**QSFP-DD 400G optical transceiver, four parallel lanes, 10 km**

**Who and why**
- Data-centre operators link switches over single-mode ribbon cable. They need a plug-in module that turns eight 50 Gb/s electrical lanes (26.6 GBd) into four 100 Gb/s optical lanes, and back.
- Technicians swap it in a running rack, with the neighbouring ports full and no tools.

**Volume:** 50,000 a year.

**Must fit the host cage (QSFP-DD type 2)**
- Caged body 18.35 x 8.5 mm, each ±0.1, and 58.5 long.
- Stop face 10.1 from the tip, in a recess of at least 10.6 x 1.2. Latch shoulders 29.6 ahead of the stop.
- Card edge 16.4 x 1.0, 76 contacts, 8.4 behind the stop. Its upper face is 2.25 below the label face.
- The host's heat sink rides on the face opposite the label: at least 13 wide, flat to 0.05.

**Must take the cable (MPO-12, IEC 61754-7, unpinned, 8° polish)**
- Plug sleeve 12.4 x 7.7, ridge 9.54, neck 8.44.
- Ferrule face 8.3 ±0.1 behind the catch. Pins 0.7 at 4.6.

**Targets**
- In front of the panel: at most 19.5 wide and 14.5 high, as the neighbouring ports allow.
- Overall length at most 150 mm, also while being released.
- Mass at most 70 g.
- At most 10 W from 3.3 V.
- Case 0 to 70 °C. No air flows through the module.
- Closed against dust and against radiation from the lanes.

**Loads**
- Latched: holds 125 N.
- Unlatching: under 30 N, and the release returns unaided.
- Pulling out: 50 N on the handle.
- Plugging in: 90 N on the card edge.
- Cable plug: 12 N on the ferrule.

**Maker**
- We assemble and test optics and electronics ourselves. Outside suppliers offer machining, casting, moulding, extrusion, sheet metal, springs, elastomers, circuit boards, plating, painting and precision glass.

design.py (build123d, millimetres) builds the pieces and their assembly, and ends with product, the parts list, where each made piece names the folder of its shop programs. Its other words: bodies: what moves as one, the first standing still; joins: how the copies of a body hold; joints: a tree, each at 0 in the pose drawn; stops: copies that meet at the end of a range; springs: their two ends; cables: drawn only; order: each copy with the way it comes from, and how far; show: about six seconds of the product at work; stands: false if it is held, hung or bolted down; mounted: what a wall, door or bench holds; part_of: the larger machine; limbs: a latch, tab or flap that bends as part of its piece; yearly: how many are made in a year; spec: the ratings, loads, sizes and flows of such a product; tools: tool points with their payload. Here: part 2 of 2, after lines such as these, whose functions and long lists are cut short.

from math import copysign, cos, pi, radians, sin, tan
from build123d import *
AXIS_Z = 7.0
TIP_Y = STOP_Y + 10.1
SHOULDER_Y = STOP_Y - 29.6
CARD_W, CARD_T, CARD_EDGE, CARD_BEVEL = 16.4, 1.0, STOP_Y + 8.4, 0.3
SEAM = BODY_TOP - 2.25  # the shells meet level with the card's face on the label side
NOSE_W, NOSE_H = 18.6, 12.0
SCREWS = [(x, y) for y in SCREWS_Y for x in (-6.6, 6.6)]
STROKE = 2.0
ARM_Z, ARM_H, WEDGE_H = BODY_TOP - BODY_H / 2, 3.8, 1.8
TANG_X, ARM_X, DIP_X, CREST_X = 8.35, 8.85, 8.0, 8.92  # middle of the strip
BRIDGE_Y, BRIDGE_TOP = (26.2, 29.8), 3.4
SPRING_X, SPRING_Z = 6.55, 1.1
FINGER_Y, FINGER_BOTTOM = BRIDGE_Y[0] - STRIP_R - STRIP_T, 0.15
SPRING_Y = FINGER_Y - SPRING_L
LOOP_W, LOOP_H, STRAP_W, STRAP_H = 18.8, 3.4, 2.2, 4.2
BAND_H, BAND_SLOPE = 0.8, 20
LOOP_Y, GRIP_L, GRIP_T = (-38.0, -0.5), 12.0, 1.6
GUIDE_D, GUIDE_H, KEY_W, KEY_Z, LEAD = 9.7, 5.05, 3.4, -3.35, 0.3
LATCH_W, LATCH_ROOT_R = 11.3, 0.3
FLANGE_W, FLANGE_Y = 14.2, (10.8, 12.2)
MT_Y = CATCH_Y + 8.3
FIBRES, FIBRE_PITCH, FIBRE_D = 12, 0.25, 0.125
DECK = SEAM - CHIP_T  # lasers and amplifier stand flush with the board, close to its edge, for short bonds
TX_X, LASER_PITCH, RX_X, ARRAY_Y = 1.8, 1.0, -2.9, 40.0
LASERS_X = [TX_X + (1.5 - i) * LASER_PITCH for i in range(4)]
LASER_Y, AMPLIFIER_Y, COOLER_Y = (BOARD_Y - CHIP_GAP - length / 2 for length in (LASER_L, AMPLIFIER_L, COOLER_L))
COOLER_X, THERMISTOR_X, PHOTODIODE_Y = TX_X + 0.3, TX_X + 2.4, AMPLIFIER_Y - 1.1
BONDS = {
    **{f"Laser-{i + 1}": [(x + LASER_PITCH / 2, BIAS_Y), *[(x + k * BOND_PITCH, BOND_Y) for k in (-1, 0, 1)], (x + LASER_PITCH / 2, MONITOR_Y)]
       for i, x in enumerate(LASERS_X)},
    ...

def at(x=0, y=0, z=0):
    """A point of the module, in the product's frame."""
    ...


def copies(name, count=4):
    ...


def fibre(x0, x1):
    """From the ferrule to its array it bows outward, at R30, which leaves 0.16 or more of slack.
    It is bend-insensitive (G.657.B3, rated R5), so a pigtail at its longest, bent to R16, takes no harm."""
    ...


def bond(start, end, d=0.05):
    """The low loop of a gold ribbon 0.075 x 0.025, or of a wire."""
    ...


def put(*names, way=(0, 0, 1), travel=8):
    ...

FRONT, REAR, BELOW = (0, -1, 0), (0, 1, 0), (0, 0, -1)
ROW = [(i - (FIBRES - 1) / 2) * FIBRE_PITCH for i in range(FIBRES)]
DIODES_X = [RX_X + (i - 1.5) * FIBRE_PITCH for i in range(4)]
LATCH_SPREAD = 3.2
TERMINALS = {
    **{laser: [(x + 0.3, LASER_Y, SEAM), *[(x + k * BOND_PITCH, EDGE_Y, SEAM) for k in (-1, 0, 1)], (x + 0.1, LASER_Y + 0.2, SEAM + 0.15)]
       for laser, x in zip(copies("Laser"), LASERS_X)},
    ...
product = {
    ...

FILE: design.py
    "joins": [
        ["Pull tab-1", "Latch slider-1", "overmould"],
        *[[c, "Board-1", "solder"] for c in ("Signal processor-1", "Core converter-1", "Port converter-1")],
        ["Carrier-1", "Board-1", "glue"],  # the carrier touches the case, so all glue on it insulates
        *[[c, "Carrier-1", "glue"] for c in ("Cooler-1", "Transmit array-1", "Receive array-1", "Photodiodes-1", "Amplifier-1", "Optics lid-1")],
        *[[c, "Transmit array-1", "glue"] for c in copies("Isolator")],
        *[[c, "Cooler-1", "glue"] for c in ("Thermistor-1", *copies("Laser"), *copies("Lens"))],
        *[[c, "Base-1", "glue"] for c in (*copies("Thermal pad", 2), *copies("Small thermal pad", 2))],  # they stick by their own tack
        *[["Optics lid-1", c, "glue"] for c in ("Board-1", "Transmit array-1", "Receive array-1")],
        *[[c, "Cover-1", "glue"] for c in copies("Seam gasket", 2)],  # cured onto the groove's floor
        ["Fibre shield-1", "Base-1", "glue"],  # conductive adhesive
        *[[c, "Base-1", "glue"] for c in copies("Screw", len(SCREWS))],  # thread locker
        ["Label-1", "Cover-1", "glue"],
    ],
    "joints": [{"name": "release", "type": "slide", "on": "module", "moves": "slider", "at": at(0, BRIDGE_Y[0], ARM_Z), "axis": list(FRONT), "range": [0, STROKE]}],
    "stops": [{"joint": "release", "at": end, "between": ["Latch slider-1", "Base-1"]} for end in (0, STROKE)],
    "springs": [{"copy": c, "from": ["module", at(x, SPRING_Y, SPRING_Z)], "to": ["slider", at(x, FINGER_Y, SPRING_Z)]}
                for c, x in zip(copies("Return spring", 2), (-SPRING_X, SPRING_X))],
    "limbs": [{"name": name, "of": "Receptacle-1", "box": [[min(s * 4, s * 6), 0, -1.5], [max(s * 4, s * 6), FLANGE_Y[0] - LATCH_ROOT_R, 1.5]],
               "at": [s * (GUIDE_D + LATCH_W) / 4, FLANGE_Y[0], 0], "axis": [0, 0, s], "range": [0, LATCH_SPREAD]}
              for name, s in (("left hook", -1), ("right hook", 1))],
    "cables": [
        # The fibres run on through ferrule and arrays, where they are not drawn
        *[fibre(x0, x1) for x0, x1 in zip(ROW[:4] + ROW[::-1][:4], DIODES_X + LASERS_X)],  # lane 1 lies outermost on both sides
        *[bond(start, (*pad, SEAM)) for part, pads in BONDS.items() for start, pad in zip(TERMINALS[part], pads)],
        *[bond((x, PHOTODIODE_Y + 0.25, DECK + 0.15), (x, AMPLIFIER_Y - 0.6, SEAM), 0.025) for x in (RX_X + k * FIBRE_PITCH / 2 for k in range(-4, 5))],
    ],
    "order": [
        put("Base-1"),
        put(*copies("Thermal pad", 2), *copies("Small thermal pad", 2)),
        {"group": "engine", "steps": [
            put("Board-1"),
            put("Signal processor-1", "Core converter-1", "Port converter-1", way=BELOW),
            put("Carrier-1", way=BELOW),
            put("Cooler-1", "Amplifier-1"),
            put("Photodiodes-1", *copies("Laser")),
            put("Thermistor-1"),
            put("Transmit array-1", "Receive array-1"),
            put(*copies("Isolator"), *copies("Lens")),
            put("Optics lid-1"),
        ]},
        {"group": "port", "steps": [
            put("Ferrule-1"),
            put(*copies("Guide pin", 2), way=REAR, travel=12),
            put("Pin keeper-1", way=BELOW),
            put("Retainer-1", way=BELOW),
            put("Port gasket-1", way=FRONT),
            put("Receptacle-1", way=FRONT, travel=12),
        ]},
        put("@engine", "@port", travel=12),  # the fibres tie them together
        put("Fibre shield-1"),
        {"group": "handle", "steps": [put("Latch slider-1"), put("Pull tab-1", way=FRONT, travel=10)]},  # moulded on in place
        put("@handle", travel=15),
        put(*copies("Return spring", 2)),
        {"group": "top", "steps": [put("Cover-1"), put(*copies("Seam gasket", 2), way=BELOW)]},
        put("@top"),
        put(*copies("Screw", len(SCREWS))),
        put("Label-1"),
    ],
    "show": [
        {"move": {"left hook": LATCH_SPREAD, "right hook": LATCH_SPREAD}, "seconds": 1},
        {"move": {"left hook": 0, "right hook": 0}, "seconds": 0.5},
        {"move": {"release": STROKE}, "seconds": 1.5},
        {"move": {"release": 0}, "seconds": 0.7},
        {"move": {"release": STROKE}, "seconds": 1.5},
        {"move": {"release": 0}, "seconds": 0.7},
    ],

    "spec": {
        "size": [LOOP_W, TIP_Y - LOOP_Y[0], AXIS_Z + NOSE_H / 2],
        "volts": 3.3,
        "watts": 10,
        "grams": 61,
        "loads": [
            {"on": "Base-1", "newtons": 125, "way": list(REAR), "at": at(CREST_X - 0.3, SHOULDER_Y, ARM_Z - 1.5)},  # the cage's hold
            {"on": "Pull tab-1", "newtons": 50, "way": list(FRONT), "at": at(0, LOOP_Y[0] + GRIP_L, BAND_H - AXIS_Z)},  # pulling out
            {"on": "Board-1", "newtons": 90, "way": list(FRONT), "at": at(0, CARD_EDGE, SEAM - CARD_T / 2)},  # plugging in
            {"on": "Ferrule-1", "newtons": 12, "way": list(REAR), "at": at(0, MT_Y, 0)},  # the plug's spring
        ],
        "mates": [["Base-1", "QSFP-DD module"], ["Receptacle-1", "MPO adapter"], ["Ferrule-1", "MT ferrule"]],
        "swap": {"pull": list(FRONT), "grip": "Pull tab-1", "release": "release", "tools": False},
    },
}
